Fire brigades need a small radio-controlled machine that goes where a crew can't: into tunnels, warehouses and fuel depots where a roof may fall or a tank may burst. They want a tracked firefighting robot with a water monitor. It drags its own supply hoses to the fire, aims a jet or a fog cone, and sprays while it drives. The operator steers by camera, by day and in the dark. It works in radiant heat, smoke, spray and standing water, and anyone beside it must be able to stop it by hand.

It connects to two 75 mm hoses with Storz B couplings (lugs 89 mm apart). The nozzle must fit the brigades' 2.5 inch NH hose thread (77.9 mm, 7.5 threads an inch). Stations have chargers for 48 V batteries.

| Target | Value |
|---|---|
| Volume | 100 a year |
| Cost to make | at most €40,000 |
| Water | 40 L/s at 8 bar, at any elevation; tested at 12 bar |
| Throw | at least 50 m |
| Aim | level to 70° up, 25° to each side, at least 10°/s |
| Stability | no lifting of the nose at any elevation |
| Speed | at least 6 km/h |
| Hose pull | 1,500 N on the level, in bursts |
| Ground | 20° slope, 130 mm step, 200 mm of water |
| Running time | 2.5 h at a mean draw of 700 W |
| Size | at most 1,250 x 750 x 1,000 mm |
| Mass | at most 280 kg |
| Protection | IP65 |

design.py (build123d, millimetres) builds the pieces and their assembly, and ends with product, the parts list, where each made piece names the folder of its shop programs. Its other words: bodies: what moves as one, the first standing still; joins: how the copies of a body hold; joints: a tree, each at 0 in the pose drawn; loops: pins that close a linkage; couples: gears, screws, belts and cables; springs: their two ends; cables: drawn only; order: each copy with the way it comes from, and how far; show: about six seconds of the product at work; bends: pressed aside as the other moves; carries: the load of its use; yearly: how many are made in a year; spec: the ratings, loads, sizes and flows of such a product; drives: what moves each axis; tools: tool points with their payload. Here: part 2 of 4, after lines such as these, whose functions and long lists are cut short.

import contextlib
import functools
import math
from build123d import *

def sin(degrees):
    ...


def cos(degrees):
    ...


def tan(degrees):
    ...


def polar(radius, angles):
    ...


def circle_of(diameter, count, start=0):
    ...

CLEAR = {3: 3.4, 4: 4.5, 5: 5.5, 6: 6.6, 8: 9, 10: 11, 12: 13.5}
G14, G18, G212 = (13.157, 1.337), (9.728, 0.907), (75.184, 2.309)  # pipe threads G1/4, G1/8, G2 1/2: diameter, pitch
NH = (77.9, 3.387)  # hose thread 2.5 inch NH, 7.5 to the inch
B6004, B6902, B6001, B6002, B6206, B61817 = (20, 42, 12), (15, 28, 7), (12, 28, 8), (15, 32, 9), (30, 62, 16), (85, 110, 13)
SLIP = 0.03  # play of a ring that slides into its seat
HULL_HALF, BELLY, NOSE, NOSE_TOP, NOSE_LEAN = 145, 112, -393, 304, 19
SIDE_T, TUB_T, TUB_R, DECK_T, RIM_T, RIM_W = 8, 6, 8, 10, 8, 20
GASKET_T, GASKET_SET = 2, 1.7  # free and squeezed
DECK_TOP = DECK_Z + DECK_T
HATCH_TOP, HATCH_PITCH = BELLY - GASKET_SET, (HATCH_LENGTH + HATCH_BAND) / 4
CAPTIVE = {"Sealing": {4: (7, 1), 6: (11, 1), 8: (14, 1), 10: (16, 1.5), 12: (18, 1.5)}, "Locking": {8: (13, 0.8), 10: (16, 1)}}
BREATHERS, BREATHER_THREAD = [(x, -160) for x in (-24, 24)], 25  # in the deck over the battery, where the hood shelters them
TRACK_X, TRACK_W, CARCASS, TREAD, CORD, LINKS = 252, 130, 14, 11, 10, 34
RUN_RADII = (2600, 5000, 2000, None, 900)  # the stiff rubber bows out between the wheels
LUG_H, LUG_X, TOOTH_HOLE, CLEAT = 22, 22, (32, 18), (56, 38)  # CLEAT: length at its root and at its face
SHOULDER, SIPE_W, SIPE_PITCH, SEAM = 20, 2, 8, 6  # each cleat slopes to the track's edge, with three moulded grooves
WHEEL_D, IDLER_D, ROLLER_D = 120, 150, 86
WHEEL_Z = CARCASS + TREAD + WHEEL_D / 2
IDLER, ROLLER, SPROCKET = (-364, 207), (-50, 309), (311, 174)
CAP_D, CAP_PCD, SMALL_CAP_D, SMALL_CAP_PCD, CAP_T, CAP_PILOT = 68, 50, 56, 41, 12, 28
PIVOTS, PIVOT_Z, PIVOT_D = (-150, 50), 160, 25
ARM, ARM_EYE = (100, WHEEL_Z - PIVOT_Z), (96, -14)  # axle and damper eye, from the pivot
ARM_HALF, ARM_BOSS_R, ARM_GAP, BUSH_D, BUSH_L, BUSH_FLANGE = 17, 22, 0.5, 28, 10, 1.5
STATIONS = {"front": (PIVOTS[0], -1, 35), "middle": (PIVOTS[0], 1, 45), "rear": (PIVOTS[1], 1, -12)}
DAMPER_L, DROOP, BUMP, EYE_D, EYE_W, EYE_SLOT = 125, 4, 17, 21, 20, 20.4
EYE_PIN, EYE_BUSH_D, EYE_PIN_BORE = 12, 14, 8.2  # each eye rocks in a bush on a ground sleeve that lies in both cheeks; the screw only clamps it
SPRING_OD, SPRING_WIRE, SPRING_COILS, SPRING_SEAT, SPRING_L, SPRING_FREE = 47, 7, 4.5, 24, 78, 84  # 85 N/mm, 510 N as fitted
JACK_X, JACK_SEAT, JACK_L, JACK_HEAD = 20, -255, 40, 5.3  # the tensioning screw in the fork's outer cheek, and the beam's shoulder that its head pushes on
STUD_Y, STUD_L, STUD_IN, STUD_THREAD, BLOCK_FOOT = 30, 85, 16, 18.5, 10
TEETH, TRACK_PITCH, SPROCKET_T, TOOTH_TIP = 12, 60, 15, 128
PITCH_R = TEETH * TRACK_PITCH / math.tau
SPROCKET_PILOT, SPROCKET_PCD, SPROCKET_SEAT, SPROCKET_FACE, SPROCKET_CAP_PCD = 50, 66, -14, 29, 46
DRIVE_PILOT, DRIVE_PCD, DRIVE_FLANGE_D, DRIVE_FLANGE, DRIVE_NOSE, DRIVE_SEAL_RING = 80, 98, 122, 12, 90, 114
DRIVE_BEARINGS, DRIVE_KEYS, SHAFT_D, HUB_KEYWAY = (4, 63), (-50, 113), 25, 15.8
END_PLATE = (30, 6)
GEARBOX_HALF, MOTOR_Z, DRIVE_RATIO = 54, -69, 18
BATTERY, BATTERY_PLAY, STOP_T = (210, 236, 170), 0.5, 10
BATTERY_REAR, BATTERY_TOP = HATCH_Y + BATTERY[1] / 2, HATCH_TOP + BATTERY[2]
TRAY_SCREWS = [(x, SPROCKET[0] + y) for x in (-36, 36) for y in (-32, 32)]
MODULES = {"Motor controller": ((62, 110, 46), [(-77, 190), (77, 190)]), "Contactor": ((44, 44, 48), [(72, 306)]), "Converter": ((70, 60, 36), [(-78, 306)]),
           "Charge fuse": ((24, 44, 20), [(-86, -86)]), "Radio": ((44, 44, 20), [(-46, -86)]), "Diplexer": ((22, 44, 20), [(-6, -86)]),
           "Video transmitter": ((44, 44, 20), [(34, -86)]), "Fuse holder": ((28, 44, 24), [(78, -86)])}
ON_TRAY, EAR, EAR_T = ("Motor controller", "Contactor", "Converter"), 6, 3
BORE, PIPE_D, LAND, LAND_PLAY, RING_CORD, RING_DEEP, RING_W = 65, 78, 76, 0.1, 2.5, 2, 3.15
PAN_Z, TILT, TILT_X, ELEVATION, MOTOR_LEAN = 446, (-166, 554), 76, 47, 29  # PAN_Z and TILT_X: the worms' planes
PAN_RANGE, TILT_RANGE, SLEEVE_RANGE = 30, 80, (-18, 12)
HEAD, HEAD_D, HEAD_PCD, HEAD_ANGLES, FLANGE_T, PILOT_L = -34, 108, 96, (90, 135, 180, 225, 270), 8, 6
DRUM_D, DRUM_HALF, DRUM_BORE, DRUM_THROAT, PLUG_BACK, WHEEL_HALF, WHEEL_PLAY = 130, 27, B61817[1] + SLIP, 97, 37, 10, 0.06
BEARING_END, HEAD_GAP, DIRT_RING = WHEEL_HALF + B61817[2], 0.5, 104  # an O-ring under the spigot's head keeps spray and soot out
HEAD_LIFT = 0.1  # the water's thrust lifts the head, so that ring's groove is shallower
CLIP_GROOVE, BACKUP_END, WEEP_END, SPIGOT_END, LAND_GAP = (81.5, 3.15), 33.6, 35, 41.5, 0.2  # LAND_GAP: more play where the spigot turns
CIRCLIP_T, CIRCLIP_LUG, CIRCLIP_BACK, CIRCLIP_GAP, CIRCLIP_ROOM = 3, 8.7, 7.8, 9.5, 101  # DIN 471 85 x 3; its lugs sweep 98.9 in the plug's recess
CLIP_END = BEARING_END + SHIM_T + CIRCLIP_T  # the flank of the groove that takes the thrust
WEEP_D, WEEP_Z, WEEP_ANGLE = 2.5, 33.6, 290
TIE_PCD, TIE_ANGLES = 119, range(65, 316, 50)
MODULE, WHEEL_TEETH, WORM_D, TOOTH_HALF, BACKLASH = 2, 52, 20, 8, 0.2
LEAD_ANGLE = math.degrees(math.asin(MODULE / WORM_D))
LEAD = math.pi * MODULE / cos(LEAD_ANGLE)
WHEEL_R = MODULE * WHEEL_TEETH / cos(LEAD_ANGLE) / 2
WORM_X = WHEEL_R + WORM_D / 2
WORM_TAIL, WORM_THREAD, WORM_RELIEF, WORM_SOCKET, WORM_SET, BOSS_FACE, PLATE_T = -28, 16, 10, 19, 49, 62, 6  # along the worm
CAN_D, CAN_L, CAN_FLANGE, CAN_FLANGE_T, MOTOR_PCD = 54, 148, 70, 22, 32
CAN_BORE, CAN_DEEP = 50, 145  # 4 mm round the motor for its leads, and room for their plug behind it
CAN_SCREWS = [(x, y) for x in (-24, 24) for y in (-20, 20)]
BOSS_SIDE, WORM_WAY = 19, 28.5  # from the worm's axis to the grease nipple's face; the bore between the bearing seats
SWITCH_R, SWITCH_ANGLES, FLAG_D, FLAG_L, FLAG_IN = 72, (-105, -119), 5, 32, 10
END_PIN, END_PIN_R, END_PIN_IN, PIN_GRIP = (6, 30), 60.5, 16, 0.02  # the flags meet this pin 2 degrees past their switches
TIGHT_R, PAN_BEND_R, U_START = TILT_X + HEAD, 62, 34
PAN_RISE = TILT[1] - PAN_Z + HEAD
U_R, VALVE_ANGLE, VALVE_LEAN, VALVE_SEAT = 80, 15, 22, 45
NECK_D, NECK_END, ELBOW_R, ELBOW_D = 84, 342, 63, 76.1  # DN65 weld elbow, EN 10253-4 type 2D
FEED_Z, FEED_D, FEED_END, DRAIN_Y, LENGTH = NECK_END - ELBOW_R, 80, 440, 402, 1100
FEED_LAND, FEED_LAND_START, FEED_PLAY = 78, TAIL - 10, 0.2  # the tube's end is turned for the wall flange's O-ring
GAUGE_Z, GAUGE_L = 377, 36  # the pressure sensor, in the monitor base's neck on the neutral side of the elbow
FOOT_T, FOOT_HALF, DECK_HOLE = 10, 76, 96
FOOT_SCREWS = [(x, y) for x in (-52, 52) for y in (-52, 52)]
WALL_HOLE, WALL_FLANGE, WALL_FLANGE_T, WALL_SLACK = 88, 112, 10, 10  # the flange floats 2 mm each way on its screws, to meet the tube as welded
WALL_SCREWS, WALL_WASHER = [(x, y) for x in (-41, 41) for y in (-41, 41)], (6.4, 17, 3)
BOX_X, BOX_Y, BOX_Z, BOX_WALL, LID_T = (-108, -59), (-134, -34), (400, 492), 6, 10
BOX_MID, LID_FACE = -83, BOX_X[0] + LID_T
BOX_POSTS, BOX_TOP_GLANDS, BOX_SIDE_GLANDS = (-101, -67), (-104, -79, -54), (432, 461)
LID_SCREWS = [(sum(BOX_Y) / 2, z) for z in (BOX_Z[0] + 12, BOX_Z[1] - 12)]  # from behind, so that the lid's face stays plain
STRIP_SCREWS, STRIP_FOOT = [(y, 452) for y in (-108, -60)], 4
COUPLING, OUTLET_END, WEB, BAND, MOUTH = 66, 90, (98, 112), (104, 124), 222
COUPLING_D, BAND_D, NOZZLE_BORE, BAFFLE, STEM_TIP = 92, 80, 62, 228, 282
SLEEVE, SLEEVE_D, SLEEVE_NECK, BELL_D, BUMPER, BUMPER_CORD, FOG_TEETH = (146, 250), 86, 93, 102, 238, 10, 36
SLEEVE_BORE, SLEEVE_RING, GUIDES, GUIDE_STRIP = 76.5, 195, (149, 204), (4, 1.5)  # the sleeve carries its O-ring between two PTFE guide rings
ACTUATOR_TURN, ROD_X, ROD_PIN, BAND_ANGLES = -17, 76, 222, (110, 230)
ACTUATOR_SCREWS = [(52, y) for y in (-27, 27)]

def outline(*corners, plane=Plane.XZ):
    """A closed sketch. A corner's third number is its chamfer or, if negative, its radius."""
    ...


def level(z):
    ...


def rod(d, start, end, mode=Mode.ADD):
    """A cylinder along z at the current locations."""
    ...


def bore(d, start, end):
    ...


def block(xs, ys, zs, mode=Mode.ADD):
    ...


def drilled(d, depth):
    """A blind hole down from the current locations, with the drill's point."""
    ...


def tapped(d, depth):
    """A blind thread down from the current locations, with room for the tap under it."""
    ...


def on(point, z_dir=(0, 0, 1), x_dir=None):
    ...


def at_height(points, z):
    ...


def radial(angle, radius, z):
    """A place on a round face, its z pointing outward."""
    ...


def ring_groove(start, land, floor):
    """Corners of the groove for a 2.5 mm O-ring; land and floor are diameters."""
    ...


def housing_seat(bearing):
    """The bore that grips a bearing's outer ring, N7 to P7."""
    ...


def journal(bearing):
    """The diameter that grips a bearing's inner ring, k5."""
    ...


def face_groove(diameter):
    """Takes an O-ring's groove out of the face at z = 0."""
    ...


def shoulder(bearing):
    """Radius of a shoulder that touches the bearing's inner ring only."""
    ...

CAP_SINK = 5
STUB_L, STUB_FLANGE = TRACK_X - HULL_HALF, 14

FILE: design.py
def make_sprocket_hub():
    r, seat = SHAFT_D / 2 + 0.01, SPROCKET_T / 2
    with BuildPart() as hub:
        revolve(outline((r, SPROCKET_SEAT, 0.5), (SPROCKET_PILOT / 2, SPROCKET_SEAT, 1), (SPROCKET_PILOT / 2, seat), (41, seat), (41, seat + 16, 2), (SMALL_CAP_D / 2, seat + 16, -1),
                        (SMALL_CAP_D / 2, SPROCKET_FACE), (r, SPROCKET_FACE, 0.5)))
        block((0, HUB_KEYWAY), (-4, 4), (SPROCKET_SEAT, SPROCKET_FACE), Mode.SUBTRACT)  # keyway, DIN 6885
        with Locations(*[on((x, y, seat), (0, 0, -1)) for x, y in circle_of(SPROCKET_PCD, 8)]):
            tapped(6, 11.6)
        with Locations(*at_height(circle_of(SPROCKET_CAP_PCD, 4, 45), SPROCKET_FACE)):
            tapped(4, 9)
    return hub.part


def make_end_plate():
    """Draws the hub onto the shaft's shoulder."""
    with BuildPart() as plate:
        revolve(outline((CLEAR[10] / 2, 0), (END_PLATE[0] / 2, 0, 0.3), (END_PLATE[0] / 2, END_PLATE[1], 0.5), (CLEAR[10] / 2, END_PLATE[1])))
    return plate.part


def make_sprocket_cap():
    recess, floor = END_PLATE[0] / 2 + 0.2, END_PLATE[1] + 0.5
    with BuildPart() as part:
        revolve(outline((0, 19.5), (18, 19.5, 1.5), (18, 9), (SMALL_CAP_D / 2, 9, 0.5), (SMALL_CAP_D / 2, 0), (recess, 0, 0.5), (recess, floor), (9, floor), (9, floor + 11), (0, floor + 11)))
        with Locations(*at_height(circle_of(SPROCKET_CAP_PCD, 4, 45), 9)):
            bore(CLEAR[4], -9, 0)
            bore(7.5, -CAP_SINK, 0)
    return part.part


SHAFT_ENDS = (-100, STUB_L + SPROCKET_FACE - 2)


def make_drive_shaft():
    r, fit, seat = SHAFT_D / 2, journal(B6206) / 2, STUB_L + SPROCKET_SEAT
    inner, outer = DRIVE_BEARINGS[0] + B6206[2], DRIVE_BEARINGS[1]
    with BuildPart() as shaft:
        revolve(outline((0, SHAFT_ENDS[0]), (r, SHAFT_ENDS[0], 1), (r, -12), (fit, -12, 1), (fit, inner), (18.5, inner), (18.5, outer), (fit, outer), (fit, seat, 1),
                        (r, seat), (r, SHAFT_ENDS[1], 1), (0, SHAFT_ENDS[1])))
        with Locations((0, 0, SHAFT_ENDS[1])):
            tapped(10, 17)
        with BuildSketch(Plane.YZ.offset(r - 4)):
            with Locations(*[(0, z) for z in DRIVE_KEYS]):
                SlotOverall(32, 8, rotation=90)
        extrude(amount=5, mode=Mode.SUBTRACT)
    return shaft.part


def make_drive_housing():
    """Only the outer bearing's seat grips; the inner bearing slides in."""
    r, slip, clip, floor = housing_seat(B6206) / 2, (B6206[1] + SLIP) / 2, DRIVE_BEARINGS[0], DRIVE_BEARINGS[1] + B6206[2]
    with BuildPart() as housing:
        revolve(outline((slip, -12, 1), (DRIVE_PILOT / 2 - 0.03, -12, 1), (DRIVE_PILOT / 2 - 0.03, 0), (DRIVE_FLANGE_D / 2, 0), (DRIVE_FLANGE_D / 2, DRIVE_FLANGE, 1), (38, DRIVE_FLANGE, -3), (38, DRIVE_NOSE, 3),
                        (23.5, DRIVE_NOSE, 0.5), (23.5, DRIVE_NOSE - 7.5), (21.5, DRIVE_NOSE - 7.5), (21.5, floor), (r, floor), (r, DRIVE_BEARINGS[1]), (slip, DRIVE_BEARINGS[1] - 2),
                        (slip, clip), (32.5, clip), (32.5, clip - 2.15), (slip, clip - 2.15)))
        face_groove(DRIVE_SEAL_RING)  # outside the screws
        with Locations(*circle_of(DRIVE_PCD, 6)):
            bore(CLEAR[8], 0, DRIVE_FLANGE)
    return housing.part


# Feed line

PLUG_PILOT, BACKUP_BORE, SEAL_BORE = B61817[1] - 0.1, B61817[0] + LAND_PLAY + LAND_GAP, LAND + LAND_PLAY
BACKUP_RING, BACKUP_GROOVE = DRUM_HALF + 1.4, B61817[0] + LAND_PLAY + 2 * RING_DEEP  # in the fixed half, so that the spigot stays whole behind its circlip


def plug_outline(back):
    """The fixed half of a swivel: pilot, two seal bores, and a flange for the worm housing. back: its corners beyond the flange."""
    r, backup, seal, nose = PLUG_PILOT / 2, BACKUP_BORE / 2, SEAL_BORE / 2, BEARING_END + 0.1
    return outline((CIRCLIP_ROOM / 2, nose), (r, nose, 1), (r, DRUM_HALF), (DRUM_D / 2, DRUM_HALF), *back, (BORE / 2, SPIGOT_END + 0.5), (seal, SPIGOT_END + 0.5), (seal, WEEP_END, 1),
                   (backup, WEEP_END), *ring_groove(BACKUP_RING, BACKUP_BORE, BACKUP_GROOVE)[::-1], (backup, DRUM_HALF, 0.3), (CIRCLIP_ROOM / 2, DRUM_HALF))


def weep_hole(turn=0):
    return radial(WEEP_ANGLE + turn, DRUM_D / 2, WEEP_Z)


WEEP_L = (DRUM_D - BACKUP_BORE) / 2 + 0.5
GAUGE_PORT = radial(180, NECK_D / 2, PAN_Z - GAUGE_Z)


def make_monitor_base():
    end = PAN_Z - NECK_END
    with BuildPart() as base:
        revolve(plug_outline([(DRUM_D / 2, PLUG_BACK, 1), (NECK_D / 2 + 7, PLUG_BACK), (NECK_D / 2, PLUG_BACK + 14), (NECK_D / 2, end, 4), (BORE / 2, end)]))
        with Locations(*polar(TIE_PCD / 2, TIE_ANGLES)):
            bore(5, DRUM_HALF, PLUG_BACK)
        with Locations(weep_hole()):
            bore(WEEP_D, -WEEP_L, 0)
        with Locations(GAUGE_PORT):
            bore(G14[0], -12, 0)
    return base.part


def square_flange(side, corner, opening, screws, hole, thickness):
    with BuildPart() as part:
        with BuildSketch():
            RectangleRounded(side, side, corner)
            Circle(opening / 2, mode=Mode.SUBTRACT)
            with Locations(*screws):
                Circle(hole / 2, mode=Mode.SUBTRACT)
        extrude(amount=thickness)
    return part.part


def make_monitor_foot():
    return square_flange(2 * FOOT_HALF, 40, NECK_D + 0.4, FOOT_SCREWS, CLEAR[8], FOOT_T)


def make_foot_gasket():
    return square_flange(2 * FOOT_HALF, 40, DECK_HOLE, FOOT_SCREWS, CLEAR[8], GASKET_T)


FEED_L, FEED_LAND_AT, FEED_THREAD, DRAIN = FEED_END - ELBOW_R, FEED_LAND_START - ELBOW_R, 26, radial(90, FEED_LAND / 2, DRAIN_Y - ELBOW_R)


def make_feed_tube():
    """Butt-welded to the elbow, so that the main has no joint inside the hull; the main valve screws onto its G2 1/2 thread."""
    r, land, start, thread = FEED_D / 2, FEED_LAND / 2, FEED_LAND_AT, FEED_L - FEED_THREAD
    with BuildPart() as tube:
        revolve(outline((BORE / 2, 0), (r, 0, 2), (r, start - 1), (land, start), (land, thread - 3), (G212[0] / 2, thread), (35.8, thread), (35.8, thread + 5),
                        (G212[0] / 2, thread + 5), (G212[0] / 2, FEED_L, 1.6), (BORE / 2, FEED_L)))
        with Locations(DRAIN):
            bore(G14[0], -12, 0)
    return tube.part


WALL_BORE, WALL_GROOVE, WALL_RING = FEED_LAND + FEED_PLAY, FEED_LAND + 2 * RING_DEEP, (WALL_FLANGE_T - RING_W) / 2


def wall_flange_blank(opening):
    return square_flange(WALL_FLANGE, 12, opening, WALL_SCREWS, WALL_SLACK, WALL_FLANGE_T)


def make_wall_flange():
    """Steadies the feed tube in the rear wall. It carries the O-ring that seals on the tube, so that the seal floats with it."""
    with BuildPart() as flange:
        add(wall_flange_blank(WALL_BORE))
        chamfer(flange.edges().filter_by(GeomType.CIRCLE).filter_by(lambda e: abs(2 * e.radius - WALL_BORE) < 0.01).sort_by(Axis.Z)[0], 0.5)
        bore(WALL_GROOVE, WALL_RING, WALL_RING + RING_W)
    return flange.part


def make_wall_gasket():
    """Seals the flange's face to the wall, and stands clear of the tube."""
    return square_flange(WALL_FLANGE, 12, WALL_HOLE, WALL_SCREWS, CLEAR[6], GASKET_T)


# Swivels: pan and tilt share these pieces. z is the axis, x points to the worm, y along it to the motor.

PILOT_RING, PRESSURE_RING, SPIGOT_KEY = HEAD - 4.4, WEEP_END + 1.5, (6, 14)
RING_GROOVE, HEAD_UNDER = LAND - 2 * RING_DEEP, -DRUM_HALF - HEAD_GAP


def make_spigot():
    d, nose, (floor, width) = journal(B61817), LAND - LAND_GAP, CLIP_GROOVE
    with BuildPart() as spigot:
        revolve(outline((BORE / 2, HEAD - PILOT_L), (LAND / 2, HEAD - PILOT_L, 0.5), *ring_groove(PILOT_RING, LAND, RING_GROOVE), (LAND / 2, HEAD), (HEAD_D / 2, HEAD), (HEAD_D / 2, HEAD_UNDER, 0.3),
                        (d / 2 + 2.5, HEAD_UNDER), (d / 2 + 2.5, -BEARING_END), (d / 2, -BEARING_END), (d / 2, CLIP_END - width), (floor / 2, CLIP_END - width), (floor / 2, CLIP_END),
                        (d / 2, CLIP_END), (d / 2, BACKUP_END, 1), (nose / 2, BACKUP_END),
                        *ring_groove(PRESSURE_RING, nose, RING_GROOVE), (nose / 2, SPIGOT_END, 0.5), (BORE / 2, SPIGOT_END)))
        with Locations(*polar(HEAD_PCD / 2, HEAD_ANGLES)):
            bore(5, HEAD, HEAD_UNDER)
        with BuildSketch(Plane.YZ.offset(B61817[0] / 2 - 3.5)):
            SlotOverall(SPIGOT_KEY[1], SPIGOT_KEY[0], rotation=90)
        extrude(amount=5, mode=Mode.SUBTRACT)
    return spigot.part


def along_worm(y):
    return on((WORM_X, y, 0), (0, 1, 0), (1, 0, 0))


def worm_housing_outline():
    """The drum, the boss round the worm, and the lug for the limit switches."""
    with BuildSketch() as plan:
        Circle(DRUM_D / 2)
        add(outline((0, -41), (WORM_X + BOSS_SIDE, -41, -12), (WORM_X + BOSS_SIDE, 20, -30), (WORM_X + 29, 42, -10), (WORM_X + 29, BOSS_FACE, -2), (0, BOSS_FACE), plane=Plane.XY))
        with Locations(Rot(0, 0, sum(SWITCH_ANGLES) / 2)):
            add(outline((0, -17), (SWITCH_R + 8, -17, -6), (SWITCH_R + 8, 17, -6), (0, 17), plane=Plane.XY))
        fillet([v for v in plan.vertices() if abs(math.hypot(v.X, v.Y) - DRUM_D / 2) < 0.01 and v.Y < -1], 7.5)
        with Locations((0, BOSS_FACE + 5)):
            Rectangle(DRUM_D, 10, mode=Mode.SUBTRACT)
    return plan.sketch


END_PIN_AT, NIPPLE = polar(END_PIN_R, [sum(SWITCH_ANGLES) / 2])[0], radial(0, WORM_X + BOSS_SIDE, 0)


def make_worm_housing():
    """Both big bearings slide into one bore. The worm's bore is stepped: only the tail bearing is pressed, and only over its own width."""
    r, mouth, tail = DRUM_BORE / 2, (B6002[1] + SLIP) / 2, WORM_TAIL - B6001[2]
    with BuildPart() as housing:
        extrude(worm_housing_outline(), DRUM_HALF, both=True)
        revolve(outline((0, -DRUM_HALF), (DRUM_THROAT / 2, -DRUM_HALF), (DRUM_THROAT / 2, -BEARING_END), (r, -BEARING_END), (r, DRUM_HALF - 0.5), (r + 0.5, DRUM_HALF), (0, DRUM_HALF)), mode=Mode.SUBTRACT)
        with Locations((0, 0, HEAD_UNDER - HEAD_LIFT)):
            face_groove(DIRT_RING)
        with Locations(along_worm(0)):
            bore(20, tail - 2, tail)
            bore(housing_seat(B6001), tail, WORM_TAIL)
            bore(WORM_WAY, WORM_TAIL, BOSS_FACE)
            bore(2 * mouth, BOSS_FACE - B6002[2], BOSS_FACE)
            add(Solid.make_cone(mouth, mouth + 0.5, 0.5, level(BOSS_FACE - 0.5)), mode=Mode.SUBTRACT)
        with Locations(NIPPLE):
            bore(6, -BOSS_SIDE, 0)
        with Locations(on((*END_PIN_AT, -DRUM_HALF), (0, 0, -1))):
            drilled(END_PIN[0] - PIN_GRIP, END_PIN_IN + 1)
        with Locations(along_worm(BOSS_FACE)):
            with Locations(*CAN_SCREWS):
                tapped(4, 8)
        with Locations(*polar(TIE_PCD / 2, TIE_ANGLES)):
            bore(CLEAR[5], -DRUM_HALF, DRUM_HALF)
        with Locations(*polar(SWITCH_R, SWITCH_ANGLES)):
            bore(8, -DRUM_HALF, -8)
            bore(CLEAR[8], -8, DRUM_HALF)
    return housing.part


def tooth_outline(z):
    """The wheel's involute teeth at height z; they lean by the worm's lead angle and have round roots."""
    pressure = math.atan(tan(20) / cos(LEAD_ANGLE))
    base, involute = WHEEL_R * math.cos(pressure), lambda a: math.tan(a) - a
    half = lambda r: math.degrees((LEAD - BACKLASH) / 4 / WHEEL_R + involute(pressure) - involute(math.acos(base / r)))
    root, radii, edges = WHEEL_R - 1.25 * MODULE, [WHEEL_R - MODULE, WHEEL_R, WHEEL_R + MODULE], []
    point = lambda r, angle: Vector(r * cos(angle), r * sin(angle), z)
    for k in range(WHEEL_TEETH):
        middle = 360 * k / WHEEL_TEETH + math.degrees(z * tan(LEAD_ANGLE) / WHEEL_R)
        rising, falling = [point(r, middle - half(r)) for r in radii], [point(r, middle + half(r)) for r in radii[::-1]]
        edges += [Edge.make_three_point_arc(*rising), Edge.make_line(rising[-1], falling[0]), Edge.make_three_point_arc(*falling),
                  Edge.make_three_point_arc(falling[-1], point(root, middle + 180 / WHEEL_TEETH), point(radii[0], middle + 360 / WHEEL_TEETH - half(radii[0])))]
    return Wire(edges)


def worm_wheel_blank():
    r, hub, rim = (B61817[0] + WHEEL_PLAY) / 2, shoulder(B61817), WHEEL_R + MODULE
    with BuildPart() as blank:
        revolve(outline((r, -WHEEL_HALF, 0.5), (hub, -WHEEL_HALF), (hub, -TOOTH_HALF), (rim, -TOOTH_HALF), (rim, TOOTH_HALF), (hub, TOOTH_HALF), (hub, WHEEL_HALF), (r, WHEEL_HALF, 0.5)))
    return blank.part


WHEEL_KEYWAY = B61817[0] / 2 + 2.8


def make_worm_wheel():
    """Hobbed straight through, and bedded in by the hard worm instead of throated."""
    with BuildPart() as wheel:
        add(Solid.make_loft([tooth_outline(-TOOTH_HALF), tooth_outline(TOOTH_HALF)], ruled=True))
        rod(2 * shoulder(B61817), -WHEEL_HALF, WHEEL_HALF)
        bore(B61817[0] + WHEEL_PLAY, -WHEEL_HALF, WHEEL_HALF)
        chamfer(wheel.edges().filter_by(GeomType.CIRCLE).filter_by(lambda e: abs(2 * e.radius - B61817[0]) < 1), 0.5)
        block((0, WHEEL_KEYWAY), (-SPIGOT_KEY[0] / 2, SPIGOT_KEY[0] / 2), (-WHEEL_HALF, WHEEL_HALF), Mode.SUBTRACT)
    return wheel.part


WORM_ROOT, WORM_TIP = WORM_D / 2 - 1.25 * MODULE, WORM_D / 2 + MODULE
WORM_FLOOR = LEAD / 2 + BACKLASH / 2 - 2.5 * MODULE * tan(20)  # width of the groove at its root


WORM_JOURNALS = [(B6001[0] - SLIP, WORM_TAIL - B6001[2], WORM_TAIL), (journal(B6002), BOSS_FACE - B6002[2], BOSS_FACE)]  # diameter, from, to


def worm_blank(stock=0):
    """stock: what is left a side on the journals, for grinding."""
    neck, seat = WORM_ROOT - 0.1, WORM_JOURNALS[1][1]
    tail, head = (d / 2 + stock for d, _, _ in WORM_JOURNALS)
    with BuildPart() as blank:
        revolve(outline((0, WORM_TAIL - B6001[2]), (tail, WORM_TAIL - B6001[2], 0.8 + stock), (tail, WORM_TAIL), (neck, WORM_TAIL), (neck, -WORM_THREAD), (WORM_TIP, -WORM_THREAD, 2),
                        (WORM_TIP, WORM_THREAD, WORM_TIP - shoulder(B6002)), (neck, WORM_THREAD), (neck, WORM_THREAD + WORM_RELIEF), (shoulder(B6002), WORM_THREAD + WORM_RELIEF), (shoulder(B6002), seat),
                        (head, seat), (head, BOSS_FACE, 0.5 + stock), (0, BOSS_FACE)))
        with Locations((0, 0, BOSS_FACE)):
            drilled(8.02, WORM_SOCKET)
    return blank.part


def make_worm():
    mouth = WORM_FLOOR / 2 + (WORM_TIP + 0.5 - WORM_ROOT) * tan(20)
    with BuildPart(mode=Mode.PRIVATE) as turn:
        with BuildLine() as helix:
            Helix(LEAD, LEAD, WORM_D / 2)
        sweep(outline((WORM_ROOT, -WORM_FLOOR / 2), (WORM_TIP + 0.5, -mouth), (WORM_TIP + 0.5, mouth), (WORM_ROOT, WORM_FLOOR / 2)), helix.line, is_frenet=True)
    with BuildPart() as worm:
        add(worm_blank(), rotation=(0, 0, 45))
        for k in range(-3, 3):
            with Locations((0, 0, k * LEAD)):
                add(turn.part, mode=Mode.SUBTRACT)
        with Locations(radial(0, 0, WORM_SET)):
            bore(4, 0, WORM_TIP)
    return worm.part


def make_motor_plate():
    with BuildPart() as plate:
        revolve(outline((10.5, 0), (CAN_FLANGE / 2, 0, 0.5), (CAN_FLANGE / 2, PLATE_T, 0.5), (12.55, PLATE_T), (12.55, PLATE_T - 3), (10.5, PLATE_T - 3)))
        with Locations(*CAN_SCREWS):
            bore(CLEAR[4], 0, PLATE_T)
        with Locations(*[on((x, y, 0), (0, 0, -1)) for x, y in circle_of(MOTOR_PCD, 4, 45)]):
            CounterSinkHole(CLEAR[4] / 2, 4.6, counter_sink_angle=90)
    return plate.part


CAN_GLAND = radial(180, CAN_FLANGE / 2 - 2, CAN_FLANGE_T / 2)


def make_motor_can():
    with BuildPart() as can:
        revolve(outline((CAN_BORE / 2, 0, 0.5), (CAN_FLANGE / 2, 0, 0.5), (CAN_FLANGE / 2, CAN_FLANGE_T, 0.5), (CAN_D / 2, CAN_FLANGE_T), (CAN_D / 2, CAN_L, -3), (0, CAN_L), (0, CAN_DEEP), (CAN_BORE / 2, CAN_DEEP)))
        with Locations(*CAN_SCREWS):
            bore(CLEAR[4], 0, CAN_FLANGE_T)
        with Locations(CAN_GLAND):
            bore(16, -14, 0)
            bore(21, 0, 3)
    return can.part


# The cast bends lie in their xz plane, with the flange on z.

def pipe(path, d):
    """A round section swept along corners (x, z) or (x, z, bend radius)."""
    with BuildPart() as part:
        with BuildLine() as line:
            here = Vector(path[0][0], 0, path[0][1])
            for (x, z, r), after in zip(path[1:-1], path[2:]):
                corner = Vector(x, 0, z)
                into, out = (corner - here).normalized(), (Vector(after[0], 0, after[1]) - corner).normalized()
                if (corner - into * r - here).length > 0.001:
                    Line(here, corner - into * r)
                here = TangentArc(corner - into * r, corner + out * r, tangent=into) @ 1
            if (here - Vector(path[-1][0], 0, path[-1][1])).length > 0.001:
                Line(here, (path[-1][0], 0, path[-1][1]))
        with BuildSketch(Plane((path[0][0], 0, path[0][1]), x_dir=(1, 0, 0), z_dir=(0, 0, 1))):
            Circle(d / 2)
        sweep(path=line.line)
    return part.part


PAN_PATH = [(0, 0), (0, PAN_RISE, PAN_BEND_R), (PAN_BEND_R, PAN_RISE)]
OUTLET_PATH = [(0, 0), (0, TIGHT_R, TIGHT_R), (COUPLING, TIGHT_R)]
U_PATH = [(0, U_START), (0, U_START + TIGHT_R, TIGHT_R), (-TILT[0], U_START + TIGHT_R, U_R), (-TILT[0], PAN_BEND_R - TILT_X)]
# The flags meet the two limit switches at the ends of each range.
PAN_FLAGS = (SWITCH_ANGLES[0] + PAN_RANGE, SWITCH_ANGLES[1] - PAN_RANGE)
TILT_FLAGS = (SWITCH_ANGLES[0] + TILT_RANGE - 180 - MOTOR_LEAN, SWITCH_ANGLES[1] - 180 - MOTOR_LEAN)
OUTLET_AXIS = on((0, 0, TIGHT_R), (1, 0, 0), (0, 1, 0))


def flag_places(angles):
    return [radial(-a, HEAD_D / 2, FLANGE_T / 2) for a in angles]


def elbow_skin(path):
    with BuildPart() as skin:
        add(pipe(path, PIPE_D))
        revolve(outline((0, 0), (HEAD_D / 2, 0), (HEAD_D / 2, FLANGE_T), (43, FLANGE_T + 1), (36, FLANGE_T + 7), (0, FLANGE_T + 7)))
    return skin.part


def elbow_seats(flags):
    """Takes the spigot's pilot, the screws and the flags out of an elbow's flange."""
    r = SEAL_BORE / 2
    add(Solid.revolve(outline((0, 0), (r + 0.5, 0), (r, 0.5), (r, PILOT_L + 0.5), (0, PILOT_L + 0.5)).face(), 360, Axis.Z), mode=Mode.SUBTRACT)
    with Locations(*polar(HEAD_PCD / 2, HEAD_ANGLES)):
        bore(CLEAR[5], 0, FLANGE_T)
        bore(9.5, FLANGE_T - 0.5, FLANGE_T + 3)
    with Locations(*flag_places(flags)):
        drilled(FLAG_D - PIN_GRIP, FLAG_IN + 1)


def make_pan_elbow():
    with BuildPart() as elbow:
        add(elbow_skin(PAN_PATH))
        add(pipe(PAN_PATH, BORE), mode=Mode.SUBTRACT)
        elbow_seats(PAN_FLAGS)
    return elbow.part


def outlet_collar():
    """The flare and the 2.5 inch NH male thread that takes the nozzle."""
    r, relief = NH[0] / 2, 36.4
    with BuildPart() as collar:
        revolve(outline((0, TIGHT_R + 1), (37, TIGHT_R + 1), (43, COUPLING - 8), (43, COUPLING), (relief, COUPLING), (relief, COUPLING + 6), (r, COUPLING + 6), (r, OUTLET_END, 2.3), (0, OUTLET_END)))
    return OUTLET_AXIS * collar.part


def make_outlet_elbow():
    with BuildPart() as elbow:
        add(elbow_skin(OUTLET_PATH))
        add(outlet_collar())
        add(pipe([*OUTLET_PATH[:-1], (OUTLET_END, TIGHT_R)], BORE), mode=Mode.SUBTRACT)
        elbow_seats(TILT_FLAGS)
    return elbow.part


VALVE_BOSS = on((-TILT[0] - U_R + U_R * cos(VALVE_ANGLE), 0, U_START + TIGHT_R - U_R + U_R * sin(VALVE_ANGLE)), (sin(VALVE_LEAN), cos(VALVE_LEAN), 0), (0, 0, -1))
U_TIES = polar(TIE_PCD / 2, [a - MOTOR_LEAN for a in TIE_ANGLES])


def waterway_skin():
    with BuildPart() as skin:
        add(pipe(U_PATH, PIPE_D))
        revolve(outline((0, DRUM_HALF), (DRUM_D / 2, DRUM_HALF), (DRUM_D / 2, PLUG_BACK), (48, PLUG_BACK + 1), (34, PLUG_BACK + 15), (0, PLUG_BACK + 15)))
        with Locations(VALVE_BOSS * Pos(0, 0, VALVE_SEAT - 14)):
            Cone(19, 12, 14, align=(Align.CENTER, Align.CENTER, Align.MIN))
    return skin.part


def make_waterway():
    with BuildPart() as waterway:
        add(waterway_skin())
        bore(BACKUP_GROOVE + 2, 0, WEEP_END)
        bore(LAND + 4, 0, SPIGOT_END + 0.5)
        revolve(plug_outline([(DRUM_D / 2, DRUM_HALF + 2), (47, PLUG_BACK), (41, SPIGOT_END + 1.5), (BORE / 2 + 2, SPIGOT_END + 1.5)]))
        add(pipe(U_PATH, BORE), mode=Mode.SUBTRACT)
        with Locations(*U_TIES):
            bore(5, DRUM_HALF, PLUG_BACK + 1)
        with Locations(weep_hole(-MOTOR_LEAN)):
            bore(WEEP_D, -WEEP_L, 0)
        with Locations(VALVE_BOSS):
            bore(G14[0], 0, VALVE_SEAT)
    return waterway.part


# Nozzle: z runs along the jet from the tilt axis.

WINDOWS = (21, 19, 52)  # the web's three windows: middle radius, width, arc


def make_nozzle_body():
    r, seat = NOZZLE_BORE / 2, OUTLET_END + 2.5
    with BuildPart() as body:
        revolve(outline((NH[0] / 2, COUPLING), (COUPLING_D / 2, COUPLING, 1), (COUPLING_D / 2, BAND[0], 1), (BAND_D / 2, BAND[0]), (BAND_D / 2, BAND[1] + 3, 1), (LAND / 2, BAND[1] + 3),
                        (LAND / 2, MOUTH, 1), (r + 3, MOUTH), (r, MOUTH - 8), (r, WEB[1]), (6, WEB[1]), (6, WEB[0]), (r, WEB[0]), (r, seat),
                        (39.5, seat), (39.5, seat - 6), (NH[0] / 2, seat - 6)))
        with BuildSketch(level(WEB[0])):
            for k in range(3):
                SlotArc(CenterArc((0, 0), WINDOWS[0], 120 * k, WINDOWS[2]), WINDOWS[1])
        extrude(amount=WEB[1] - WEB[0], mode=Mode.SUBTRACT)
    return body.part


STEM_COLLAR, STEM_NOTCH = (19, BAFFLE + 20), (5, 2.5)  # radius and top; diameter and depth of its notches
STEM_NOTCHES = [radial(a, STEM_COLLAR[0], STEM_COLLAR[1] - 5) for a in range(0, 360, 90)]

def make_baffle_stem():
    """The ring gap between its baffle and the body's mouth sets the flow."""
    with BuildPart() as stem:
        revolve(outline((0, WEB[0] - 2), (6, WEB[0] - 2, 1.2), (6, WEB[1] - 3.15), (4.7, WEB[1] - 3.15), (4.7, WEB[1]), (9, WEB[1]), (9, BAFFLE - 18, -8), (NOZZLE_BORE / 2, BAFFLE),
                        (NOZZLE_BORE / 2, BAFFLE + 2), (STEM_COLLAR[0], BAFFLE + 8), (*STEM_COLLAR, 1), (15, STEM_COLLAR[1]), (15, STEM_TIP - 22), (10.5, STEM_TIP, 0.5), (0, STEM_TIP)))
        with Locations(*STEM_NOTCHES):
            drilled(*STEM_NOTCH)
        with Locations((0, 0, STEM_TIP)):
            drilled(12, 16)
            with BuildSketch(level(STEM_TIP)):  # socket for a 12 mm key
                RegularPolygon(6.05, 6, major_radius=False)
        extrude(amount=-10, mode=Mode.SUBTRACT)
    return stem.part


SLEEVE_PIN, FOG_NOTCH = radial(0, SLEEVE_NECK / 2 - 0.5, ROD_PIN), (5, 5)
SLEEVE_GROOVE, GUIDE_GROOVE = SEAL_BORE + 2 * RING_DEEP, SEAL_BORE + 2 * GUIDE_STRIP[1]


def sleeve_blank():
    r, bell, groove = SLEEVE_BORE / 2, BELL_D / 2, BUMPER_CORD / 2
    with BuildPart() as blank:
        revolve(outline((r, SLEEVE[0], 1), (SLEEVE_D / 2, SLEEVE[0], 1), (SLEEVE_D / 2, ROD_PIN - 20, -3), (SLEEVE_NECK / 2, ROD_PIN - 8, -3), (SLEEVE_NECK / 2, ROD_PIN + 7),
                        (bell - 1, BUMPER - groove - 1), (bell - 1, BUMPER - groove), (bell - groove, BUMPER - groove),
                        (bell - groove, BUMPER + groove), (bell - 1, BUMPER + groove), (bell - 1, SLEEVE[1], 1), (44, SLEEVE[1]), (r, SLEEVE[1] - 14)))
        bore(SLEEVE_GROOVE, SLEEVE_RING, SLEEVE_RING + RING_W)
        for z in GUIDES:
            bore(GUIDE_GROOVE, z, z + GUIDE_STRIP[0])
    return blank.part


def make_pattern_sleeve():
    with BuildPart() as sleeve:
        add(sleeve_blank())
        with PolarLocations(0, FOG_TEETH):
            block((38, BELL_D / 2), (-FOG_NOTCH[0] / 2, FOG_NOTCH[0] / 2), (SLEEVE[1] - FOG_NOTCH[1], SLEEVE[1]), Mode.SUBTRACT)
        with Locations(SLEEVE_PIN):
            bore(8, -16, 0)
            bore(12.5, 0, 2)
    return sleeve.part


EYE_HALF = 6.5
POST_HEIGHT = ROD_X - EYE_HALF - SLEEVE_PIN.position.X


def make_sleeve_post():
    """Stands between the sleeve and the actuator's eye."""
    with BuildPart() as post:
        revolve(outline((4.2, 0), (6, 0, 0.5), (6, POST_HEIGHT, 0.5), (4.2, POST_HEIGHT)))
    return post.part


BAND_SCREWS = [radial(a, COUPLING_D / 2, sum(BAND) / 2) for a in BAND_ANGLES]


def make_actuator_band():
    with BuildPart() as band:
        with BuildSketch(level(BAND[0])) as plan:
            Circle(COUPLING_D / 2)
            add(outline((0, -34), (59, -34, -7), (59, 34, -7), (0, 34), plane=Plane.XY))
            fillet([v for v in plan.vertices() if 20 < v.X < 40], 9)
            Circle(BAND_D / 2 + 0.05, mode=Mode.SUBTRACT)
            with Locations(*ACTUATOR_SCREWS):
                Circle(CLEAR[5] / 2, mode=Mode.SUBTRACT)
        extrude(amount=BAND[1] - BAND[0])
        with Locations(*BAND_SCREWS):
            bore(6, -8, 0)
    return band.part


SPRAY_L, SPRAY_PORT, SPRAY_NECK, SPRAY_SEAT = 68, radial(-90, 9, 14), (13, 44), 59  # SPRAY_NECK: diameter and start
SPRAY_JETS, SPRAY_BORE_END = [radial(a, SPRAY_NECK[0] / 2, SPRAY_SEAT - 5.5) for a in range(0, 360, 45)], SPRAY_SEAT - 4
DEFLECTOR_D, DEFLECTOR_LIP = 28, SPRAY_SEAT - 9


def make_spray_head():
    """Eight jets strike the deflector; the side port feeds the nozzle in the nose."""
    neck = SPRAY_NECK[0] / 2
    with BuildPart() as head:
        revolve(outline((4, -10), (G14[0] / 2, -10, 1), (G14[0] / 2, -2.15), (5.5, -2.15), (5.5, 0), (11, 0), (11, SPRAY_NECK[1], 3), (neck, SPRAY_NECK[1]), (neck, SPRAY_SEAT), (3.8, SPRAY_SEAT),
                        (3.8, SPRAY_SEAT + 2.5), (5, SPRAY_SEAT + 2.5), (5, SPRAY_L, 1), (0, SPRAY_L), (0, SPRAY_BORE_END + 4 / tan(59)), (4, SPRAY_BORE_END)))
        with Locations(SPRAY_PORT):
            bore(G18[0], -9, 0)
            bore(15, 0, 3)
        with Locations(*SPRAY_JETS):
            bore(2, -4, 1)
    return head.part


def make_spray_deflector():
    """Spreads the jets into a cone of water that falls at 45 degrees over hood and tracks."""
    r, lip = SPRAY_NECK[0] / 2 + 0.5, DEFLECTOR_D / 2 - 1.5
    with BuildPart() as cup:
        revolve(outline((5, SPRAY_SEAT), (r, SPRAY_SEAT), (r, DEFLECTOR_LIP + lip - r), (lip, DEFLECTOR_LIP), (DEFLECTOR_D / 2, DEFLECTOR_LIP), (DEFLECTOR_D / 2, SPRAY_L, 5), (5, SPRAY_L)))
    return cup.part


# Junction box, open towards the robot's right side

BOX_GLANDS = [on((y, BOX_Z[1], BOX_MID), (0, 1, 0)) for y in BOX_TOP_GLANDS] + [on((BOX_Y[0], z, BOX_MID), (-1, 0, 0)) for z in BOX_SIDE_GLANDS] + [on((BOX_Y[1], BOX_SIDE_GLANDS[0], BOX_MID), (1, 0, 0))]
BOX_RIM, BOX_FLOOR = LID_FACE + GASKET_SET, BOX_X[1] - 8


def box_room():
    with BuildSketch() as room:
        with Locations((sum(BOX_Y) / 2, sum(BOX_Z) / 2)):
            RectangleRounded(BOX_Y[1] - BOX_Y[0] - 2 * BOX_WALL, BOX_Z[1] - BOX_Z[0] - 2 * BOX_WALL, 14)
    return room.sketch


def box_plan(z):
    with BuildSketch(level(z)) as plan:
        with Locations((sum(BOX_Y) / 2, sum(BOX_Z) / 2)):
            RectangleRounded(BOX_Y[1] - BOX_Y[0], BOX_Z[1] - BOX_Z[0], 6)
    return plan.sketch


def facing_out(points, x):
    return [on((y, z, x), (0, 0, -1)) for y, z in points]


def make_junction_box():
    with BuildPart() as box:
        extrude(box_plan(BOX_RIM), BOX_X[1] - BOX_RIM)
        extrude(level(BOX_RIM) * box_room(), BOX_FLOOR - BOX_RIM, mode=Mode.SUBTRACT)
        with Locations(*BOX_GLANDS):
            bore(16, -12, 0)
        with Locations(*[on((y, BOX_Z[0], BOX_MID), (0, -1, 0)) for y in BOX_POSTS]):
            bore(16.5, -BOX_WALL, 0)
        with Locations(*LID_SCREWS):
            bore(CLEAR[4], BOX_FLOOR, BOX_X[1])
        with Locations(*facing_out(STRIP_SCREWS, BOX_FLOOR)):
            tapped(3, 5)
    return box.part


def make_box_lid():
    with BuildPart() as lid:
        extrude(box_plan(BOX_X[0]), LID_T)
        fillet(lid.edges().group_by(Axis.Z)[0], 5)
        with Locations(*at_height(LID_SCREWS, LID_FACE)):
            tapped(4, 6)
    return lid.part


def make_box_gasket():
    with BuildPart() as gasket:
        extrude(box_plan(0) - box_room(), GASKET_T)
    return gasket.part


POST_L = BOX_Z[0] - DECK_TOP


def make_box_post():
    """Hollow, so that the monitor's cables run up inside it."""
    with BuildPart() as post:
        revolve(outline((4.5, -DECK_T, 0.5), (8, -DECK_T, 1), (8, -2.5), (6.8, -2.5), (6.8, 0), (12, 0), (12, POST_L), (6.8, POST_L), (6.8, POST_L + 2.5), (8, POST_L + 2.5),
                        (8, POST_L + 16, 1), (4.5, POST_L + 16, 0.5)))
    return post.part


# Bought: fasteners, bearings and seals

def key_socket(across, top, depth):
    add(Solid.extrude(Face(Wire.make_polygon(at_height(circle_of(across / cos(30), 6), top))), (0, 0, -depth)), mode=Mode.SUBTRACT)


def hexagon(across, start, end):
    add(Solid.extrude(Face(Wire.make_polygon(at_height(circle_of(across / cos(30), 6), start))), (0, 0, end - start)))


def shank(d, length):
    return [(0, -length), (d / 2, -length, min(0.12 * d, 0.6))]


def make_cap_screw(d, length):
    head, key = {3: (5.5, 2.5), 4: (7, 3), 5: (8.5, 4), 6: (10, 5), 8: (13, 6), 10: (16, 8), 12: (18, 10)}[d]
    with BuildPart() as screw:
        revolve(outline(*shank(d, length), (d / 2, 0), (head / 2, 0), (head / 2, d, 0.1 * d), (0, d)))
        key_socket(key, d, 0.55 * d)
    return screw.part


def make_washer_screw(kind, d, length):
    outside, thickness = CAPTIVE[kind][d]
    with BuildPart() as screw:
        with Locations((0, 0, thickness)):
            add(make_cap_screw(d, length))
        rod(outside, 0, thickness)
    return screw.part


def make_button_screw(d, length):
    flange, rim, head, high, key = {8: (17.8, 1.5, 13.2, 4.4, 5)}[d]
    with BuildPart() as screw:
        revolve(outline(*shank(d, length), (d / 2, 0), (flange / 2, 0), (flange / 2, rim, -0.7), (head / 2, rim), (0.39 * head, 0.8 * high, -d / 2), (0.24 * head, high), (0, high)))
        key_socket(key, high, 0.6 * high)
    return screw.part


def make_countersunk_screw(d, length):
    with BuildPart() as screw:
        revolve(outline(*shank(d, length), (d / 2, -0.62 * d), (1.12 * d, 0), (0, 0)))
        key_socket({4: 2.5, 6: 4}[d], 0, 0.44 * d)
    return screw.part


def make_jack_screw():
    with BuildPart() as screw:
        revolve(outline(*shank(8, JACK_L), (4, 0), (0, 0)))
        hexagon(13, 0, JACK_HEAD)
    return screw.part


def make_set_screw(d, length):
    with BuildPart() as screw:
        revolve(outline(*shank(d, length), (d / 2, 0), (0, 0)))
        key_socket(d / 2, 0, 0.39 * d)
    return screw.part


def make_nut(d, across, high):
    with BuildPart() as nut:
        hexagon(across, 0, high)
        revolve(outline((0, 0), (across / cos(30) / 2, 0, 0.8), (across / cos(30) / 2, high, 0.8), (0, high)), mode=Mode.INTERSECT)
        bore(d, 0, high)
    return nut.part


LOCK_NUT_H = 11.1


def make_lock_nut():
    with BuildPart() as nut:
        add(make_nut(8, 13, 8))
        revolve(outline((4, 0), (8.95, 0), (8.95, 1.2), (6, 2.6), (6, LOCK_NUT_H, -1), (4, LOCK_NUT_H)))
    return nut.part


def make_ring(inside, outside, high):
    with BuildPart() as ring:
        rod(outside, 0, high)
        if inside:
            bore(inside, 0, high)
    return ring.part


def make_stud():
    with BuildPart() as stud:
        rod(10, -STUD_L, 0)
    return stud.part


def bearing_ring(size, seat, play):
    """The row of balls is a ridge on the inner ring, which runs in the outer ring's raceway."""
    race, width, high = (size[0] + 0.32 * (size[1] - size[0])) / 2 + 5 * play, size[2], 0.1 * (size[1] - size[0])
    low, top = 0.3 * width - play, 0.7 * width + play
    with BuildPart() as ring:
        revolve(outline((seat / 2, 0, 0.3), (race, 0), (race, low), (race + high, low), (race + high, top), (race, top), (race, width), (seat / 2, width, 0.3)))
    return ring.part


def make_inner_ring(size):
    return bearing_ring(size, size[0], 0)


def make_outer_ring(size):
    return bearing_ring(size, size[1], 0.05)


def make_o_ring(inside, cord):
    with BuildPart() as ring:
        Torus((inside + cord) / 2, cord / 2)
    return ring.part


def make_circlip(inside, outside, high, gap=8):
    with BuildPart() as clip:
        add(make_ring(inside, outside, high))
        block((-gap / 2, gap / 2), (-outside / 2, 0), (0, high), Mode.SUBTRACT)
    return clip.part


def make_retaining_ring():
    """Drawn sprung into its groove; it thins from its back towards the two lugs."""
    inner, lug_w, hole = CLIP_GROOVE[0] / 2, 7, 3.5
    across = (CIRCLIP_GAP + lug_w) / 2
    with BuildPart() as ring:
        with BuildSketch():
            with Locations((0, 0.2 * CIRCLIP_BACK)):
                Circle(inner + 0.8 * CIRCLIP_BACK)
            with Locations((0, -inner)):
                Rectangle(CIRCLIP_GAP + 2 * lug_w, 4 * CIRCLIP_LUG)
            Circle(inner + CIRCLIP_LUG, mode=Mode.INTERSECT)
            Circle(inner, mode=Mode.SUBTRACT)
            with Locations((0, -inner)):
                Rectangle(CIRCLIP_GAP, 4 * CIRCLIP_LUG, mode=Mode.SUBTRACT)
            with Locations(*[(s * across, -inner - CIRCLIP_LUG / 2) for s in (-1, 1)]):
                Circle(hole / 2, mode=Mode.SUBTRACT)
        extrude(amount=CIRCLIP_T)
    return ring.part


def make_dowel(d, length):
    with BuildPart() as dowel:
        revolve(outline((0, 0), (d / 2, 0, 0.4), (d / 2, length, 0.4), (0, length)))
    return dowel.part


def make_grease_nipple():
    with BuildPart() as nipple:
        revolve(outline(*shank(6, 5.5), (3, 3), (2.45, 4.4), (2.45, 5.8), (3.25, 6.8), (3.25, 7.9), (1.6, 10.5), (0, 10.5)))
        hexagon(7, 0, 3)
    return nipple.part


def make_key(width, high, length):
    with BuildPart() as key:
        with BuildSketch():
            SlotOverall(length, width)
        extrude(amount=high)
    return key.part


def make_flanged_bush():
    with BuildPart() as bush:
        revolve(outline((PIVOT_D / 2, -BUSH_L), (BUSH_D / 2, -BUSH_L, 0.6), (BUSH_D / 2, 0), (17.5, 0), (17.5, BUSH_FLANGE), (PIVOT_D / 2, BUSH_FLANGE)))
    return bush.part


def make_shaft_seal():
    with BuildPart() as seal:
        revolve(outline((15, 0.3), (16.5, 0), (23.5, 0, 0.6), (23.5, 7, 0.6), (21.3, 7), (21.3, 2), (17.2, 2), (17.2, 6.6), (16.5, 6.6), (15, 5), (16.4, 1.6), (15, 0.7)))
    return seal.part


def make_breather():
    """Its membrane passes air and keeps water out. If cells vent, it bursts at 0.1 bar and frees the bore, for 20 L of gas a second."""
    with BuildPart() as breather:
        revolve(outline((9.5, -DECK_T), (BREATHER_THREAD / 2, -DECK_T, 0.8), (BREATHER_THREAD / 2, 0), (14, 0), (14, 16, -2), (0, 16), (0, 14), (12, 14), (12, 6), (0, 6), (0, 5.5), (9.5, 5.5)))
        hexagon(30, 0, 5)
        bore(19, -DECK_T, 5)
        with PolarLocations(0, 6):
            block((10, 15), (-4.5, 4.5), (6, 13), Mode.SUBTRACT)
    return breather.part


def make_drain_plug():
    with BuildPart() as plug:
        revolve(outline((0, -8), (G14[0] / 2, -8, 0.7), (G14[0] / 2, 0), (9, 0), (9, 4, 0.5), (0, 4)))
        key_socket(6, 4, 5)
    return plug.part


def make_gland():
    with BuildPart() as gland:
        revolve(outline((0, -6), (8, -6, 0.7), (8, 0), (7.5, 0), (7.5, 13), (8.6, 13), (8.6, 21, -3), (0, 21)))
        hexagon(18, 0, 5)
        hexagon(18, 6, 13.4)
        bore(9.4, -6, 21)
    return gland.part


# Bought: tracks and dampers

ROAD_WHEELS = {name: (y + way * ARM[0], WHEEL_Z) for name, (y, way, _) in STATIONS.items()}
# What the track runs round, anticlockwise in the side view: centre and radius of its inner face
TRACK_WHEELS = [(SPROCKET, PITCH_R - CORD), (ROLLER, ROLLER_D / 2), (IDLER, IDLER_D / 2), (ROAD_WHEELS["front"], WHEEL_D / 2), (ROAD_WHEELS["rear"], WHEEL_D / 2)]


def run_normals(k):
    """The track's outward directions where its run leaves wheel k and where it meets the next."""
    (a, r), (b, s), bow = TRACK_WHEELS[k % 5], TRACK_WHEELS[(k + 1) % 5], RUN_RADII[k % 5]
    way, span = math.degrees(math.atan2(b[1] - a[1], b[0] - a[0])), math.dist(a, b)
    corner = lambda near, far: math.degrees(math.acos((near ** 2 + span ** 2 - far ** 2) / (2 * near * span)))
    return (way + corner(bow - r, bow - s) - 180, way - corner(bow - s, bow - r)) if bow else (way - 90, way - 90)


def track_line(lift):
    """The loop at this height over the track's inner face, starting under the sprocket."""
    point = lambda k, angle: Vector(*TRACK_WHEELS[k % 5][0]) + Vector(cos(angle), sin(angle)) * (TRACK_WHEELS[k % 5][1] + lift)
    edges = []
    for k in range(5):
        into, (out, meet) = run_normals(k - 1)[1], run_normals(k)
        edges.append(Edge.make_three_point_arc(point(k, into), point(k, into + (out - into) % 360 / 2), point(k, out)))
        start, end = point(k, out), point(k + 1, meet)
        edges.append(Edge.make_tangent_arc(start, (-sin(out), cos(out)), end) if RUN_RADII[k] else Edge.make_line(start, end))
    return edges


def track_links(phase):
    """A place on the cord line for each link, x along the track and y inward; phase 0 is a tooth hole."""
    line = track_line(CORD)
    length, links = sum(e.length for e in line), []
    for k in range(LINKS):
        s, i = (math.radians(-run_normals(-1)[1] % 360) * PITCH_R + (k + phase) * length / LINKS) % length, 0
        while s > line[i].length:
            s, i = s - line[i].length, i + 1
        links.append(on(line[i] @ (s / line[i].length), (0, 0, 1), line[i] % (s / line[i].length)))
    return links


def make_track():
    top, half = CARCASS + TREAD, TRACK_W / 2
    loop = lambda lift: Face(Wire(track_line(lift)))
    with BuildPart(mode=Mode.PRIVATE) as lug:
        extrude(outline((-15, 0), (15, 0), (6, CORD + LUG_H), (-6, CORD + LUG_H), plane=Plane.XY), 11, both=True)
        extrude(outline((0, -11), (CORD + LUG_H, -4.5), (CORD + LUG_H, 4.5), (0, 11), plane=Plane.YZ), 15, both=True, mode=Mode.INTERSECT)
    with BuildPart(mode=Mode.PRIVATE) as cleat:  # each stands on a steel link, and stays flat round the wheels
        extrude(outline((-CLEAT[0] / 2, 2), (CLEAT[0] / 2, 2), (CLEAT[1] / 2, CORD - top), (-CLEAT[1] / 2, CORD - top), plane=level(TOOTH_HOLE[1] / 2 + 2)), half - TOOTH_HOLE[1] / 2 - 2)
        split(bisect_by=Plane((0, CORD - CARCASS, half), z_dir=(0, SHOULDER, -TREAD)))
        mirror(about=Plane.XY)
    with BuildPart(mode=Mode.PRIVATE) as sipe:
        extrude(outline((CORD + 1, half - 1), (CORD - CARCASS + 0.5, half - 1), (CORD - top - 0.5, half - SHOULDER - 3), (CORD - top - 0.5, half + 1), (CORD + 1, half + 1), plane=Plane.YZ), SIPE_W / 2, both=True)
        mirror(about=Plane.XY)
    with BuildPart() as track:
        extrude(loop(CARCASS), half, both=True)
        for z in (-half, half):  # the mould's seam along each edge
            extrude(level(z) * (loop(SEAM + 0.5) - loop(SEAM - 0.5)), 0.5, both=True, mode=Mode.SUBTRACT)
        with Locations(*track_links(0.5)):
            add(cleat.part)
        extrude(loop(0), half, both=True, mode=Mode.SUBTRACT)
        split(bisect_by=Plane.ZX)  # the floor presses the cleats' corners flat
        with Locations(*track_links(0)):
            block((-TOOTH_HOLE[0] / 2, TOOTH_HOLE[0] / 2), (CORD - top, CORD + 6), (-TOOTH_HOLE[1] / 2, TOOTH_HOLE[1] / 2), Mode.SUBTRACT)
        with Locations(*track_links(0.5)):
            with Locations((0, 0, -LUG_X), (0, 0, LUG_X)):
                add(lug.part)
            with GridLocations(SIPE_PITCH, 0, 3, 1):
                add(sipe.part, mode=Mode.SUBTRACT)
    return track.part


def damper_eye(z):
    with Locations(on((0, 0, z), (1, 0, 0))):
        rod(EYE_D, -EYE_W / 2, EYE_W / 2)
        bore(EYE_BUSH_D, -EYE_W / 2, EYE_W / 2)


def make_eye_bush():
    with BuildPart() as bush:
        revolve(outline((EYE_PIN / 2, 0, 0.2), (EYE_BUSH_D / 2, 0, 0.4), (EYE_BUSH_D / 2, EYE_W, 0.4), (EYE_PIN / 2, EYE_W, 0.2)))
    return bush.part


DAMPER_TOP, PISTON, EYE_SEAT = 80, (58, 68), SPRING_SEAT + SPRING_L


def make_damper_body():
    with BuildPart() as body:
        revolve(outline((0, 6), (6, 6), (6, 14), (13, SPRING_SEAT - 6), (24, SPRING_SEAT - 4), (24, SPRING_SEAT), (13, SPRING_SEAT), (13, DAMPER_TOP, 1), (0, DAMPER_TOP)))
        with PolarLocations(0, 8, 22.5):  # notches in the preload nut, for a hook spanner
            block((21.5, 25), (-2, 2), (SPRING_SEAT - 6, SPRING_SEAT - 1), Mode.SUBTRACT)
        bore(20, PISTON[0] - BUMP, PISTON[1] + DROOP)
        bore(10.1, PISTON[1], DAMPER_TOP)
        damper_eye(0)
    return body.part


def make_damper_rod():
    with BuildPart() as part:
        rod(19.9, *PISTON)
        rod(10, PISTON[1], EYE_SEAT + 10)
    return part.part


def make_damper_eye():
    """Screws onto the rod once the spring is on."""
    with BuildPart() as eye:
        revolve(outline((5, EYE_SEAT), (24, EYE_SEAT), (24, EYE_SEAT + 3), (7.5, EYE_SEAT + 6), (7.5, DAMPER_L - 6), (0, DAMPER_L - 6), (0, EYE_SEAT + 10), (5, EYE_SEAT + 10)))
        damper_eye(DAMPER_L)
    return eye.part


# Bought: track drive. x runs forward, z outward from the hull's face.

GEARBOX_Z, MOTOR_AXIS = (-123, -SIDE_T), on((0, 0, MOTOR_Z), (1, 0, 0), (0, 1, 0))
GEARBOX_THREADS = [(8, on((x, y, -SIDE_T)), 18) for x, y in circle_of(DRIVE_PCD, 6)]
GEARBOX_THREADS += [(6, on((y - SPROCKET[0], s * GEARBOX_HALF, x - HULL_HALF), (0, s, 0)), 12) for x, y in TRAY_SCREWS if x > 0 for s in (-1, 1)]


def make_gearbox_case():
    with BuildPart() as case:
        block((-58, 58), (-GEARBOX_HALF, GEARBOX_HALF), GEARBOX_Z)
        fillet(case.edges().filter_by(Axis.Z), 10)
        with Locations(MOTOR_AXIS):
            rod(92, 58, 108)
            bore(20.4, 0, 108)
        bore(DRIVE_PILOT + 0.1, -12.4, 0)
        bore(32, -14, 0)
        bore(40.4, -110, -13.6)
        for d, place, depth in GEARBOX_THREADS:
            with Locations(place):
                bore(d, -depth, 0)
    return case.part


def make_gearbox_output():
    with BuildPart() as output:
        add(make_ring(SHAFT_D + 0.02, 40, 96).moved(Pos(0, 0, -109.8)))
        block((0, HUB_KEYWAY), (-4, 4), (-110, 0), Mode.SUBTRACT)
    return output.part


def round_motor(*corners):
    """A turned part of the motor, on its axis."""
    add(Solid.revolve(outline(*corners).face(), 360, Axis.Z).moved(MOTOR_AXIS))


def make_drive_stator():
    with BuildPart() as stator:
        round_motor((10.2, 108), (49, 108, 2), (49, 122), (47, 122), (47, 224), (49, 224), (49, 238, 2), (7.7, 238), (7.7, 226), (25.5, 226), (25.5, 120), (10.2, 120))
        block((190, 222), (-16, 16), (MOTOR_Z - 62, MOTOR_Z - 40))
    return stator.part


def make_drive_rotor():
    with BuildPart() as rotor:
        round_motor((0, 20.3), (10, 20.3), (10, 121), (25, 121), (25, 225), (7.5, 225), (7.5, 286), (0, 286))
    return rotor.part


def make_drive_brake():
    """Spring-applied, with the encoder under its end cap."""
    with BuildPart() as brake:
        round_motor((7.7, 238), (43.5, 238), (43.5, 276, 2), (29, 276), (29, 296, -4), (0, 296), (0, 287), (7.7, 287))
    return brake.part


# Bought: electrics

POLE_X, POLE_Y, POLE_Z = BATTERY[0] / 2 - 14, BATTERY_REAR - 16, (230, 190)


def make_battery():
    with BuildPart() as battery:
        block((-BATTERY[0] / 2, BATTERY[0] / 2), (BATTERY_REAR - BATTERY[1], BATTERY_REAR), (HATCH_TOP, BATTERY_TOP))
        fillet(battery.edges(), 4)
        for xs in ((POLE_X, BATTERY[0] / 2), (-BATTERY[0] / 2, -POLE_X)):
            block(xs, (BATTERY_REAR - 34, BATTERY_REAR), (170, 256), Mode.SUBTRACT)
        with Locations(*[on((POLE_X, POLE_Y, z), (1, 0, 0)) for z in POLE_Z], on((-POLE_X, POLE_Y, POLE_Z[0]), (-1, 0, 0))):
            rod(16, 0, 6)
    return battery.part


def make_module(name):
    (width, length, high), _ = MODULES[name]
    with BuildPart() as module:
        block((-width / 2, width / 2), (-length / 2, length / 2), (0, high - 8))
        fillet(module.edges().filter_by(Axis.Z), 3)
        block((8 - width / 2, width / 2 - 8), (6 - length / 2, length / 2 - 6), (high - 8, high))
        block((-7, 7), (-length / 2 - 2 * EAR, length / 2 + 2 * EAR), (0, EAR_T))
        with Locations((0, length / 2 + EAR), (0, -length / 2 - EAR)):
            bore(CLEAR[4], 0, EAR_T)
    return module.part


def make_isolator():
    with BuildPart() as isolator:
        revolve(outline((0, -34), (10.5, -34), (10.5, -10), (12, -10), (12, 0), (22, 0), (22, 14, -4), (0, 14)))
        block((-18, 18), (-5, 5), (14, 32))
    return isolator.part


def make_charge_socket():
    with BuildPart() as socket:
        revolve(outline((0, -26), (10.5, -26), (10.5, -10), (12, -10), (12, 0), (17, 0), (17, 4), (14, 4), (14, 20, -2), (0, 20)))
    return socket.part


def make_terminal_block():
    with BuildPart() as strip:
        block((-30, 30), (-9, 9), (0, STRIP_FOOT))
        with Locations(*[(5 * k - 17.5, 0) for k in range(8)]):
            block((-2.2, 2.2), (-9, 9), (STRIP_FOOT, 14))
        with Locations((-24, 0), (24, 0)):
            bore(CLEAR[3], 0, STRIP_FOOT)
    return strip.part
